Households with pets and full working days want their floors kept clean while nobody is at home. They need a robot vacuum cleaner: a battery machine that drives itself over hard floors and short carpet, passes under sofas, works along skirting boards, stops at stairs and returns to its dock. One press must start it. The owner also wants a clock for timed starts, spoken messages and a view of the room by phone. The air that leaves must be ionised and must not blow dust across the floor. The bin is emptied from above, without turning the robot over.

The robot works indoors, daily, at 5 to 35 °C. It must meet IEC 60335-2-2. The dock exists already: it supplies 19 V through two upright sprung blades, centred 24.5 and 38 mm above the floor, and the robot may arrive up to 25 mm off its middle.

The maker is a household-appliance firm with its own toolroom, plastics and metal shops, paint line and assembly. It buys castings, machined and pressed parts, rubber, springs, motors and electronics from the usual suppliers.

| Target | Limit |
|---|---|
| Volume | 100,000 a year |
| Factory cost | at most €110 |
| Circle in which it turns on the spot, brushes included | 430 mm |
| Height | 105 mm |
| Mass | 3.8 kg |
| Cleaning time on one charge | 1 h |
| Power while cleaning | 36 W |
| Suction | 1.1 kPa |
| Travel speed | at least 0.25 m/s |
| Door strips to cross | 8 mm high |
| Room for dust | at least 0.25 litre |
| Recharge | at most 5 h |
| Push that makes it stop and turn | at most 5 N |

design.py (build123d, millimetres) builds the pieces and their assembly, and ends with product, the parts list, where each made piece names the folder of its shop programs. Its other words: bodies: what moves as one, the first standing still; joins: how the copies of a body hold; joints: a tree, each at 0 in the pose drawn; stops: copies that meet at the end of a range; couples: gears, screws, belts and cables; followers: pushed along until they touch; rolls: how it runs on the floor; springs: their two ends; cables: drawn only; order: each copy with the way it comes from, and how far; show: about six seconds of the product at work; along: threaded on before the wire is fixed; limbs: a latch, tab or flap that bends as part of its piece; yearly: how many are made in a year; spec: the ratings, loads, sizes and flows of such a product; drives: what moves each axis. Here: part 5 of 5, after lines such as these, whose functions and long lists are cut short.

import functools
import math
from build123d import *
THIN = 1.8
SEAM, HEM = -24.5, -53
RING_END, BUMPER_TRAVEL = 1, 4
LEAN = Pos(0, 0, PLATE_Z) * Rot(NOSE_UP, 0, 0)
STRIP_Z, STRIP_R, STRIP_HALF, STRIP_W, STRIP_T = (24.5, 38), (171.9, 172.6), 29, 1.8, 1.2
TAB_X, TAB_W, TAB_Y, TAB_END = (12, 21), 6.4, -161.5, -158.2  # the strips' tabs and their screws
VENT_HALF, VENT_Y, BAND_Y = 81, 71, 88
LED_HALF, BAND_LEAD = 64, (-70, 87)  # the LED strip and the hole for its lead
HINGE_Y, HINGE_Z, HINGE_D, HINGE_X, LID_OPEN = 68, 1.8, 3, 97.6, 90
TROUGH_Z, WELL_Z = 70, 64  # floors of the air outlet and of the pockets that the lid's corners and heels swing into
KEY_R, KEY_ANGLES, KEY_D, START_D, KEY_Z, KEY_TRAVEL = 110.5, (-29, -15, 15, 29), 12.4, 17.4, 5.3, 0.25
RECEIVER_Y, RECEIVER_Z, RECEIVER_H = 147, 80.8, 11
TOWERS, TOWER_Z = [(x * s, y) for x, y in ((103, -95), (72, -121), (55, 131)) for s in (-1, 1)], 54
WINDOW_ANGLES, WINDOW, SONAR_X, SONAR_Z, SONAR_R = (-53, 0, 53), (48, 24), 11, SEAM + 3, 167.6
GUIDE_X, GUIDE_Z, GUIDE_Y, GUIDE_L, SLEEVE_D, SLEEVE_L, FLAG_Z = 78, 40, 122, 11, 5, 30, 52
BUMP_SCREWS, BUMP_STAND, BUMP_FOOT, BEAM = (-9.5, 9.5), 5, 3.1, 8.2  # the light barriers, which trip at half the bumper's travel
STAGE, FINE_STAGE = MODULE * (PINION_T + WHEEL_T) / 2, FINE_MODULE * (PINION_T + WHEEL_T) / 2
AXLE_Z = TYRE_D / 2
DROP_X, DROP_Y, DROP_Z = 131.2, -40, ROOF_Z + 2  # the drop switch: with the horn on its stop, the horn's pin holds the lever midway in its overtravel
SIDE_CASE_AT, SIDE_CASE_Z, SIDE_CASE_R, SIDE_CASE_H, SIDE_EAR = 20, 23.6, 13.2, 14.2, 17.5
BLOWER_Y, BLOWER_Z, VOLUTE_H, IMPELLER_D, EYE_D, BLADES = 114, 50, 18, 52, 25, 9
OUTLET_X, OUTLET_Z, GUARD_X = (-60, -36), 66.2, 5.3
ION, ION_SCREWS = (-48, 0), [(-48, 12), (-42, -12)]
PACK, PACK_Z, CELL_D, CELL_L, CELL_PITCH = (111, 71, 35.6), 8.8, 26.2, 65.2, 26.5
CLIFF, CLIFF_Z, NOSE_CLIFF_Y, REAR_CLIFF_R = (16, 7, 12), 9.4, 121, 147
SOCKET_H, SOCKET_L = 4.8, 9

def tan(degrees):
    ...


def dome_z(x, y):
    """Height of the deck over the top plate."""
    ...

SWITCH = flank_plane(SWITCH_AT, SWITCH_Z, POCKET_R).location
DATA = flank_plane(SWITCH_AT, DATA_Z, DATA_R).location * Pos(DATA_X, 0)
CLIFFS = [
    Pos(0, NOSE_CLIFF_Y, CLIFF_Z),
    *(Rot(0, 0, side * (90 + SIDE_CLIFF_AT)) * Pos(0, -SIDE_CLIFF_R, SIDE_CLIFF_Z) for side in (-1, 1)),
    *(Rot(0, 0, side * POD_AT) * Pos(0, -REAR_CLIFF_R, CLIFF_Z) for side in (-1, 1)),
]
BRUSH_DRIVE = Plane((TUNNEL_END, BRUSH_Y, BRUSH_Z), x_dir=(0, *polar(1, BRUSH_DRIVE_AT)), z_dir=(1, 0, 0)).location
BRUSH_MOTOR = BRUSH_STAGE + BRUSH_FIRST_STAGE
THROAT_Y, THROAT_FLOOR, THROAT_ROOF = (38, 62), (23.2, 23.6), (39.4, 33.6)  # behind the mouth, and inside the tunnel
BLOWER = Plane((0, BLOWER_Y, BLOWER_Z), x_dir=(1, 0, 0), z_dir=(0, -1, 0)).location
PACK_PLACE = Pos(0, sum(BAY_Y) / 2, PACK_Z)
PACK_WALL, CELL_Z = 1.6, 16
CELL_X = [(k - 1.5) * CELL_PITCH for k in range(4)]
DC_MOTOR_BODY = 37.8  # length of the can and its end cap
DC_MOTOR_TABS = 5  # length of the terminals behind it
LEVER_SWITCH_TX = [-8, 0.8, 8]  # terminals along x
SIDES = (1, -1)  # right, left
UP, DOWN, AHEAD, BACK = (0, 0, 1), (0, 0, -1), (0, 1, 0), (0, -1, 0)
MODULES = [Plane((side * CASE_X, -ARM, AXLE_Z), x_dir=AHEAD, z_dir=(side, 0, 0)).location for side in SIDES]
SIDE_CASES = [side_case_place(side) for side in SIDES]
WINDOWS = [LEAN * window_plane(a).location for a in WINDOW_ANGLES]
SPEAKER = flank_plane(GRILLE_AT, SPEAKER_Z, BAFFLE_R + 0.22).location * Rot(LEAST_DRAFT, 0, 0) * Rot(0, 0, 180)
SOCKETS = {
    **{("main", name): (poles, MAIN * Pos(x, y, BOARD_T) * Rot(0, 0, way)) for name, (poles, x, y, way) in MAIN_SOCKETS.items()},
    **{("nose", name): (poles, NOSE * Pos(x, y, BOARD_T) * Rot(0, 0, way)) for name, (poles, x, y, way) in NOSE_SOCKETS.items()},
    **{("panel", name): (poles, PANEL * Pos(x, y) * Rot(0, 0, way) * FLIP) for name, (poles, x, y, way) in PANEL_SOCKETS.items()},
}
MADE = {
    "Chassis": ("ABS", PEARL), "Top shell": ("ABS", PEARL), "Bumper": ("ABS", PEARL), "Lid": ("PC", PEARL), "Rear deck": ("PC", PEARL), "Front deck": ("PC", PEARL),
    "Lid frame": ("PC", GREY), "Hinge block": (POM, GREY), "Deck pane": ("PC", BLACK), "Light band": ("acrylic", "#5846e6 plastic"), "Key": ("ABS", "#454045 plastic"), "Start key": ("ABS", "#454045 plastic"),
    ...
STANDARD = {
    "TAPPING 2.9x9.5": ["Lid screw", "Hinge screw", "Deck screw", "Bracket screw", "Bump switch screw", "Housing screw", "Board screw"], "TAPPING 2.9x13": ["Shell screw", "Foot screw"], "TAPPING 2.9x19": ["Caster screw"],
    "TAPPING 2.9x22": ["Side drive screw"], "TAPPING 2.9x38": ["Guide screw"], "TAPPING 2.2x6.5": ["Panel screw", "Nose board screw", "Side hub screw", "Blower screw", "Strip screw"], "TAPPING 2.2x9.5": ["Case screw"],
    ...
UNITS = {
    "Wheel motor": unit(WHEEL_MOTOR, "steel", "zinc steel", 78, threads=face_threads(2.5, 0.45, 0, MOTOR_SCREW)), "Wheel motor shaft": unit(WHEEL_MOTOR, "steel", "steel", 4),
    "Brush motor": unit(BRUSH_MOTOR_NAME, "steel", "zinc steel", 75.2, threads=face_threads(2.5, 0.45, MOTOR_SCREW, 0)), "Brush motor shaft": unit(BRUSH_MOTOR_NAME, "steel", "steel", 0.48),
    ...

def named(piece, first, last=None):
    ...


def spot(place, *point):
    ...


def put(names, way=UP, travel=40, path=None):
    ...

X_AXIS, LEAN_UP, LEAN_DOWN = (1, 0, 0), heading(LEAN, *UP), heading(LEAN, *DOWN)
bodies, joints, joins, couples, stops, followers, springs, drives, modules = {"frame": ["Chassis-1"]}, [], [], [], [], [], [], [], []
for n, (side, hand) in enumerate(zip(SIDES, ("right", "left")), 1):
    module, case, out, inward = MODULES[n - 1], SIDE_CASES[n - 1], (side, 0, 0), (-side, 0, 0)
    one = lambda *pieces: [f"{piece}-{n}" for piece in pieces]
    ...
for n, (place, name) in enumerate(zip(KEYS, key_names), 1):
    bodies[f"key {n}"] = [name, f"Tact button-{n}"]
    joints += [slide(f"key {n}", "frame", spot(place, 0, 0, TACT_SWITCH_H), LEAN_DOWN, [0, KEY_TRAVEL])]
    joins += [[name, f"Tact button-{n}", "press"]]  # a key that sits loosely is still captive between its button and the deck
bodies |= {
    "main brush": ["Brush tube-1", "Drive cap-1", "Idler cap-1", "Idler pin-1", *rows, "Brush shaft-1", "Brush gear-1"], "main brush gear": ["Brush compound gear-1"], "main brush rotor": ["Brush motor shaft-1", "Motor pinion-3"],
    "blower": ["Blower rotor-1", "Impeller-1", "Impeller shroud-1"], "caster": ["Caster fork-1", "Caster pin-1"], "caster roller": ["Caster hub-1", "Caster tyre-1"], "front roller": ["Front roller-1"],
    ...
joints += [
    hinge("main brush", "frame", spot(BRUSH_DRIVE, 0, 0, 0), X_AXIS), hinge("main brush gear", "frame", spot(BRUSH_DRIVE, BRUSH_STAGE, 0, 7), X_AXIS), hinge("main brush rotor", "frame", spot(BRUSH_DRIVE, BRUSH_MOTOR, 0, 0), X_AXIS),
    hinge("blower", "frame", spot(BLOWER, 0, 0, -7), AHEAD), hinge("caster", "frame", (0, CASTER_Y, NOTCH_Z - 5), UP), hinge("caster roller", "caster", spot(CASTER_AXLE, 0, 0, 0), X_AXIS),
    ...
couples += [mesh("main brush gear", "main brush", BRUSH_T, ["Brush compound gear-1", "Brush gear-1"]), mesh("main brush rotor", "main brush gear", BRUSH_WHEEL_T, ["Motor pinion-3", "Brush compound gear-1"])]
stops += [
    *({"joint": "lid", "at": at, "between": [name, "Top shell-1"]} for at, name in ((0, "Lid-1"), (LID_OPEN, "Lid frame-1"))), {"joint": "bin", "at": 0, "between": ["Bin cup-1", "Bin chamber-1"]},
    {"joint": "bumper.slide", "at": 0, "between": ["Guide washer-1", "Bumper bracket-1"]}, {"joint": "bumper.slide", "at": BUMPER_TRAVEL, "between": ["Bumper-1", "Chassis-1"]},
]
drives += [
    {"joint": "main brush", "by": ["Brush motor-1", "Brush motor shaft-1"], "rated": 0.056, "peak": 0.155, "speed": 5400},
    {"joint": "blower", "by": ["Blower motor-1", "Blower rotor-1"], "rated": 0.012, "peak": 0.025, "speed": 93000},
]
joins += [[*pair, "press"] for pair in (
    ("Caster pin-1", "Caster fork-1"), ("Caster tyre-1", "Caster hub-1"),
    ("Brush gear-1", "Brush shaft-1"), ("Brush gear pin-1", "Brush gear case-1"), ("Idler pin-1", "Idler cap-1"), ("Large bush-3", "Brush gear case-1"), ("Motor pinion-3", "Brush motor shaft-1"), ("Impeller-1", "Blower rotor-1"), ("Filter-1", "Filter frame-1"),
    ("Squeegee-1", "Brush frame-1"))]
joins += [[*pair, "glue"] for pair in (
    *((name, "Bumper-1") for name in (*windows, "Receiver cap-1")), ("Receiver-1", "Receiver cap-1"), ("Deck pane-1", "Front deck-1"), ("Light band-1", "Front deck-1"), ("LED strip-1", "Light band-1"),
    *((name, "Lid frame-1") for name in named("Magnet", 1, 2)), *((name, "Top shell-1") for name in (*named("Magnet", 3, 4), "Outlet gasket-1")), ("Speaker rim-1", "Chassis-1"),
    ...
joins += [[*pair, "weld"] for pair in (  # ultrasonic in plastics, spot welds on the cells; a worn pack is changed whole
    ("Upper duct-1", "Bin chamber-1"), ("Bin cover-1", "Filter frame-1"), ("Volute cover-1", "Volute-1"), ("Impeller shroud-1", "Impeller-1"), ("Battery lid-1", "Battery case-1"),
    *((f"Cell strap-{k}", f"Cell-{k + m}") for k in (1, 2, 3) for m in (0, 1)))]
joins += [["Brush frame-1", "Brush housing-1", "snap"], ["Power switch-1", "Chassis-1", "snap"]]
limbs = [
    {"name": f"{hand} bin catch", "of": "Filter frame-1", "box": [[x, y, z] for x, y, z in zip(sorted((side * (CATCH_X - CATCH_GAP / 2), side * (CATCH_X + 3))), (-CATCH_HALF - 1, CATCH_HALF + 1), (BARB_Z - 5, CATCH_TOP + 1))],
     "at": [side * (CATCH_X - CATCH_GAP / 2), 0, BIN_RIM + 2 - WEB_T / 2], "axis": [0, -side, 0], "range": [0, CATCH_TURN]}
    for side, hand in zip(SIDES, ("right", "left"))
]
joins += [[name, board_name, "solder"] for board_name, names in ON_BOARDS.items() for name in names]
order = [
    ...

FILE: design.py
    put("@right side drive", UP, 55), put("@left side drive", UP, 55), put(named("Side drive screw", 1, 4), UP, 30),
    put("@right module", UP, 60), put("@left module", UP, 60), put("@right housing", UP, 45), put("@left housing", UP, 45), put(named("Housing screw", 1, 6), UP, 40), put(named("Wheel spring", 1, 2), UP, 15),
    put("@brush module", UP, 60), put("@chamber", UP, 70), put(named("Floor screw", 1, 6), DOWN, 15), put("@blower", path=[[0, 1, 0], [0, 0, 70]]), put(named("Foot washer", 1, 3), UP, 60), put(named("Foot screw", 1, 3), UP, 60),
    put("@bumper", AHEAD, 160), put(named("Bracket screw", 1, 4), UP, 50), put("@main board", UP, 20), put(named("Board screw", 1, 4), UP, 15), put("@bin", UP, 70),
    put("@top", path=[[0, -4.5, 0.1], [0, 0, 50]]), put(named("Shell screw", 1, len(TOWERS)), DOWN, 60),
    put("@caster", DOWN, 20), put("Caster washer-1", DOWN, 8), put("Caster screw-1", DOWN, 25), put("@front roller", DOWN, 25), put("Nose cover-1", DOWN, 15),
    put("@battery", DOWN, 45), put("Battery cover-1", DOWN, 10), put(named("Cover screw", 1, 6), DOWN, 12),
    put("@roller brush", path=[[-4.6, 0, 0], [0, 0, -45]]), put("@brush frame", DOWN, 25), put("@right side brush", DOWN, 15), put("@left side brush", DOWN, 15), put(named("Side hub screw", 1, 2), DOWN, 12),
]


def lead(d, colour, *corners, on=("frame", 0)):
    """A cable through these corners, each rounded to four diameters; the first so many lie on the body named."""
    points = [Vector(*corner) for corner in corners]
    ways = [(b - a).normalized() for a, b in zip(points, points[1:])]
    marks = [(0, points[0], ways[0])]
    for k, (point, before, after) in enumerate(zip(points[1:], ways, ways[1:]), 1):
        leg = 4 * d * tan(before.get_angle(after) / 2)
        marks += [(k, point - before * leg, before), (k, point + after * leg, after)]
    marks += [(len(ways), points[-1], ways[-1])]
    kept = [mark for mark, before in zip(marks, [None, *marks]) if not before or (mark[1] - before[1]).length > 0.3]
    return {"d": d, "finish": f"{colour} plastic", "through": [[on[0] if k < on[1] else "frame", [round(v, 2) for v in point], [round(v, 4) for v in way]] for k, point, way in kept]}


def pair(d, colour, *corners, on=("frame", 0), tags=((), ())):
    points = [Vector(*corner) for corner in reversed(corners)]
    ways = [(b - a).normalized() for a, b in zip(points, points[1:])]
    across = (ways[0].cross(Vector(UP)) if abs(ways[0].Z) < 0.9 else Vector(X_AXIS)).normalized() * (d / 2 + 0.05)
    shifts = [across]
    for before, after in zip(ways, [*ways[1:], ways[-1]]):
        lean = across.dot(after) / (1 + before.dot(after))
        shifts.append(across - before * lean)
        across -= (before + after) * lean
    cores = [[point + shift * side for point, shift in zip(points, shifts)][::-1] for side in SIDES]
    return [lead(d, shade, *start, *core, on=on) for shade, start, core in zip((colour, "black"), tags, cores)]


def plug(board, name, straight, beside=0):
    """A lead's last two points: so far in front of its plug, and at it."""
    return [spot(SOCKETS[board, name][1], SOCKET_L / 2 + out, beside, SOCKET_H / 2) for out in (straight, 0)]


def channel(side, name, z, ahead):
    """Back beside the bin chamber at that height, and in to the main board."""
    at, end = plug("main", name, 10)
    return [(side * CHANNEL_X, ahead, z), (side * CHANNEL_X, end[1], z), (side * (CHANNEL_X - 14), end[1], z), at, end]


# Supply: four LiFePO4 cells, 12.8 V 3 Ah, through the protection board (15 A), the blade plug (two blades of 7 A on plus, three on minus) and a 12 A fuse; all drives' peaks
#   together are 11 A. The power switch turns on a 2 mOhm P-MOSFET that feeds everything else, so that off cuts all drives.
# Charge: the dock's 19 V comes by the two strips ("dock") to an LT3652, which gives 0.8 A up to 14.2 V, stops after 4.4 hours, starts again 2.5 % lower,
#   and charges only while the pack's thermistor reads 0 to 40 C. It needs no controller, but the controller reads its state and can hold it off.
# 12.8 V, 2.8 A while it cleans: each wheel motor, with its encoder, and the main brush on a DRV8871 held to 2 A (leads "right wheel", "left wheel", "main brush");
#   both side brushes and the ion generator each on a low-side MOSFET with a diode, behind a resettable fuse (leads of those names; the side brushes are wired opposite, so that
#   both sweep inward); the blower on its own driver, 4 A at most, behind a 4 A fuse and on two contacts each way, with speed and tacho lines ("blower").
# Jams: each brush's current passes a shunt that the controller reads; over 1.5 A (main) or 0.25 A (side) for half a second it stops that brush, and backs the main brush off.
#   Should the controller hang, the resettable fuse in each brush's lead opens. The blower's tacho tells a full bin (too fast) and a missing one (too slow).
# 5 V, 0.9 A, from a TPS5430: encoders, speaker amplifier ("speaker"), panel board ("panel": keys, clock, two signal lamps, and by "band" the LED strip),
#   nose board ("nose": three sonars, two bump switches, nose cliff sensor, receiver and lamps, gathered by an ATtiny; the camera has a serial pair of its own).
# 3.3 V, 0.4 A, from an AMS1117: four cliff sensors ("... cliff"), the wireless module, which takes the camera's pictures and the microphone's sound, and the STM32,
#   which reads the cliff sensors, the drop switches (in the wheels' plugs), the keys and the data socket ("data").
# Only the wheels have plugs of 8 poles; that of the nose has 7 and that of the panel 9, so that none of them fits a motor's outputs.
CHANNEL_X, BAND_Z = 106, 66.6
POWER, SIGNAL = 1.2, 0.9  # AWG 24 and 28
cables = []
for n, (side, hand) in enumerate(zip(SIDES, ("right", "left"))):
    mirrored = lambda *points: [(side * x, y, z) for x, y, z in points]
    encoder = spot(MODULES[n], -12.4, 0, -DC_MOTOR_BODY - 5.5)
    lugs = [mirrored((DROP_X - x, DROP_Y + 7, DROP_Z + 4.7), (DROP_X - x, DROP_Y + 7, 68.8)) for x in LEVER_SWITCH_TX[:2][::side]]
    tags = [[spot(SIDE_CASES[n], FINE_STAGE + side * x, 0, SIDE_CASE_H + THIN + 19)] for x in (-8, 8)]
    sonar = [spot(WINDOWS[2 - 2 * n], side * x, SONAR_Z - SEAM + 4, SONAR_R - 7.8) for x in (17, 21)]
    (cx, cy, cz), (rx, ry, rz), beam_y = spot(CLIFFS[2], -4, 0, CLIFF[2]), spot(CLIFFS[4], -4, 0, CLIFF[2]), GUIDE_Y + BUMP_STAND + BEAM
    cables += [
        *pair(POWER, "red", encoder, (encoder[0], -90, AXLE_Z), *mirrored((84, -98, 42)), *plug("main", f"{hand} wheel", 22, side * -2), on=(f"{hand} arm", 1)),
        *pair(SIGNAL, "grey", *mirrored((DROP_X, -48, 68.6), (DROP_X - 5, -86, 64), (92, -86, 56)), *plug("main", f"{hand} wheel", 12, side * 3), tags=lugs),
        *pair(POWER, "red", *mirrored((117, 60, 59), (115, 50, 58)), *channel(side, f"{hand} side brush", 58, 36), tags=tags),
        *pair(SIGNAL, "white", *mirrored((cx, cy, cz), (cx, cy, 46), (116, cy, 46)), *channel(side, f"{hand} cliff", 55, 40)),
        *pair(SIGNAL, "white", *mirrored((rx, ry, rz), (rx, ry, 31), (30, -148, 42)), *plug("main", f"rear {hand} cliff", 8.5)),
        *pair(SIGNAL, "blue", *sonar, *mirrored((78, 139, 61)), *plug("nose", f"{hand} sonar", 14), on=("bumper", 9)),
        *pair(SIGNAL, "yellow", *plug("nose", f"{hand} bump", 2.5)[::-1], *mirrored((64, 147, FLAG_Z), (64, beam_y, FLAG_Z), (GUIDE_X - 5.95, beam_y, FLAG_Z)), on=("bumper", 2)),
        lead(POWER, "red" if n else "black", *mirrored((TAB_X[n], TAB_END, STRIP_Z[n]), (TAB_X[n], -152, STRIP_Z[n]), (1, -150, 48)), *plug("main", "dock", 10.5, side)),
        lead(POWER, "brown", spot(SWITCH, 5 * n, 1.4, -15), spot(SWITCH, 5 * n, 16, -15), (-88 + 2 * n, -126 - 3 * n, 57), *plug("main", "switch", 14, -side)),
    ]
tags = [spot(BRUSH_DRIVE, BRUSH_MOTOR, side * 9.1, -DC_MOTOR_BODY - DC_MOTOR_TABS) for side in SIDES]
band_end = spot(LEAN, -LED_HALF, BAND_LEAD[1], dome_z(LED_HALF, BAND_LEAD[1]) - 5.9)
cables += [
    *pair(POWER, "red", (41.5, 70, 53), (41.5, 57.5, 58), *channel(1, "main brush", 61, 57.5), tags=[[tag, (x, *tag[1:])] for tag, x in zip(tags, (43, 40.5))]),
    *pair(POWER, "red", *plug("nose", "main", 8.3)[::-1], (38, 138, 29), (44, 122, 38), (38, 100, 64.5), (38, 54, 64.5), *channel(1, "nose", 64.5, 54), on=("bumper", 2)),
    *pair(POWER, "red", spot(BLOWER, -13.4, 7, -15.4), (-30, 129.4, 58), (-42, 125.3, 62), (-69, 125.3, 63.5), (-69, 54, 63.5), *channel(-1, "blower", 63.8, 54)),
    *pair(SIGNAL, "orange", spot(BLOWER, ION[0] - 11, ION[1] + 2, -3.5), (-66.5, BLOWER_Y + 3.5, 52), (-66.5, 57.5, 59), *channel(-1, "ion generator", 61, 57.5)),
    *pair(SIGNAL, "white", band_end, (*BAND_LEAD, band_end[2] - 0.8), (*BAND_LEAD, BAND_Z), (BAND_LEAD[0], 51.9, BAND_Z), (-CHANNEL_X, 51.9, BAND_Z), (-CHANNEL_X, -75, BAND_Z), (-66, -75, BAND_Z), *plug("panel", "band", 4)),
    *pair(SIGNAL, "red", spot(SPEAKER, 0, -21, -10), *plug("main", "speaker", 20), tags=[[spot(SPEAKER, side * 1.35, -9.7, -4.2)] for side in SIDES]),
    *pair(POWER, "grey", *plug("panel", "main", 16)[::-1], *((x, y, 66.2) for x, y in ((-37, -56.5), (-37, -125), (40, -125), (40, -56.5))), *plug("main", "panel", 11)),  # its loop lets the top be laid aside
    *pair(SIGNAL, "green", *(spot(DATA, 0, up, -5.5) for up in (3, 22)), *plug("main", "data", 36)),
    *pair(SIGNAL, "blue", (-12, SONAR_R - 7.8, 50.5), (-12, SONAR_R - 7.8, 32.5), *plug("nose", "middle sonar", 4.5), on=("bumper", 9)),
    *pair(SIGNAL, "white", (0, RECEIVER_Y, RECEIVER_Z - 5), (0, RECEIVER_Y, RECEIVER_Z - 7), *plug("nose", "receiver", 2), on=("bumper", 9)),
    *pair(SIGNAL, "white", *plug("nose", "cliff", 7.5)[::-1], (-5, NOSE_CLIFF_Y, 29.5), (-5, NOSE_CLIFF_Y, CLIFF_Z + CLIFF[2]), on=("bumper", 2)),
]
for x, end, colour in ((CELL_X[0], 1, "black"), (-CELL_PITCH, -1, "white"), (0, 1, "white"), (CELL_PITCH, -1, "white"), (CELL_X[3], 1, "red")):  # flat leads from the cells' ends and straps
    y, under = end * (CELL_L / 2 + 0.5), PACK[2] - PACK_WALL - 1.5
    cables += [lead(0.6, colour, *(spot(PACK_PLACE, x, *at) for at in ((y, CELL_Z + 2), (y, under - 1.2), (end * 24, under - 1.2), (2 + end * 18, under))))]

product = {
    "name": "Robot vacuum cleaner",
    "yearly": 100000,
    "pieces": {
        **{name: {"folder": name.lower().replace(" ", "_"), "material": material, "finish": finish} for name, (material, finish) in MADE.items()},
        **{name: {"bought": size} for size, names in STANDARD.items() for name in names},
        **UNITS,
    },
    "bodies": bodies,
    "joins": joins,
    "joints": joints,
    "stops": stops,
    "couples": couples,
    "followers": followers,
    "springs": springs,
    "limbs": limbs,
    "drives": drives,
    "rolls": {"along": [0, 1, 0], "wheels": [["right wheel", "Tyre-1"], ["left wheel", "Tyre-2"], ["caster roller", "Caster tyre-1"]]},
    "cables": cables,
    "order": order,
    "show": [
        {"move": {"key 1": KEY_TRAVEL}, "seconds": 0.2},
        {"light": True, "move": {"key 1": 0}, "seconds": 0.2},
        {"move": {"roll": 300, "main brush": -1440, "right side brush": 720, "left side brush": 720, "blower": 3600}, "seconds": 2, "steady": True},
        {"move": {"bumper.slide": BUMPER_TRAVEL}, "seconds": 0.2},
        {"move": {"roll": 0, "bumper.slide": 0, "caster": 180}, "seconds": 1.2},
        {"move": {"lid": LID_OPEN}, "seconds": 0.8},
        {"move": {"bin": 70}, "seconds": 0.7},
        {"move": {"bin": 0}, "seconds": 0.6},
        {"move": {"lid": 0}, "seconds": 0.6},
    ],
    "spec": {"grams": 3300, "size": [346, 346, None], "volts": 12.8, "watts": 36, "run_hours": 1,
             "flows": [{"of": "air", "bar": 0.011, "in": [0, THROAT_Y[1] - 12, THROAT_FLOOR[1] + 7], "out": [sum(OUTLET_X) / 2, BAND_Y, TROUGH_Z + 3], "bore": 8}]},
}
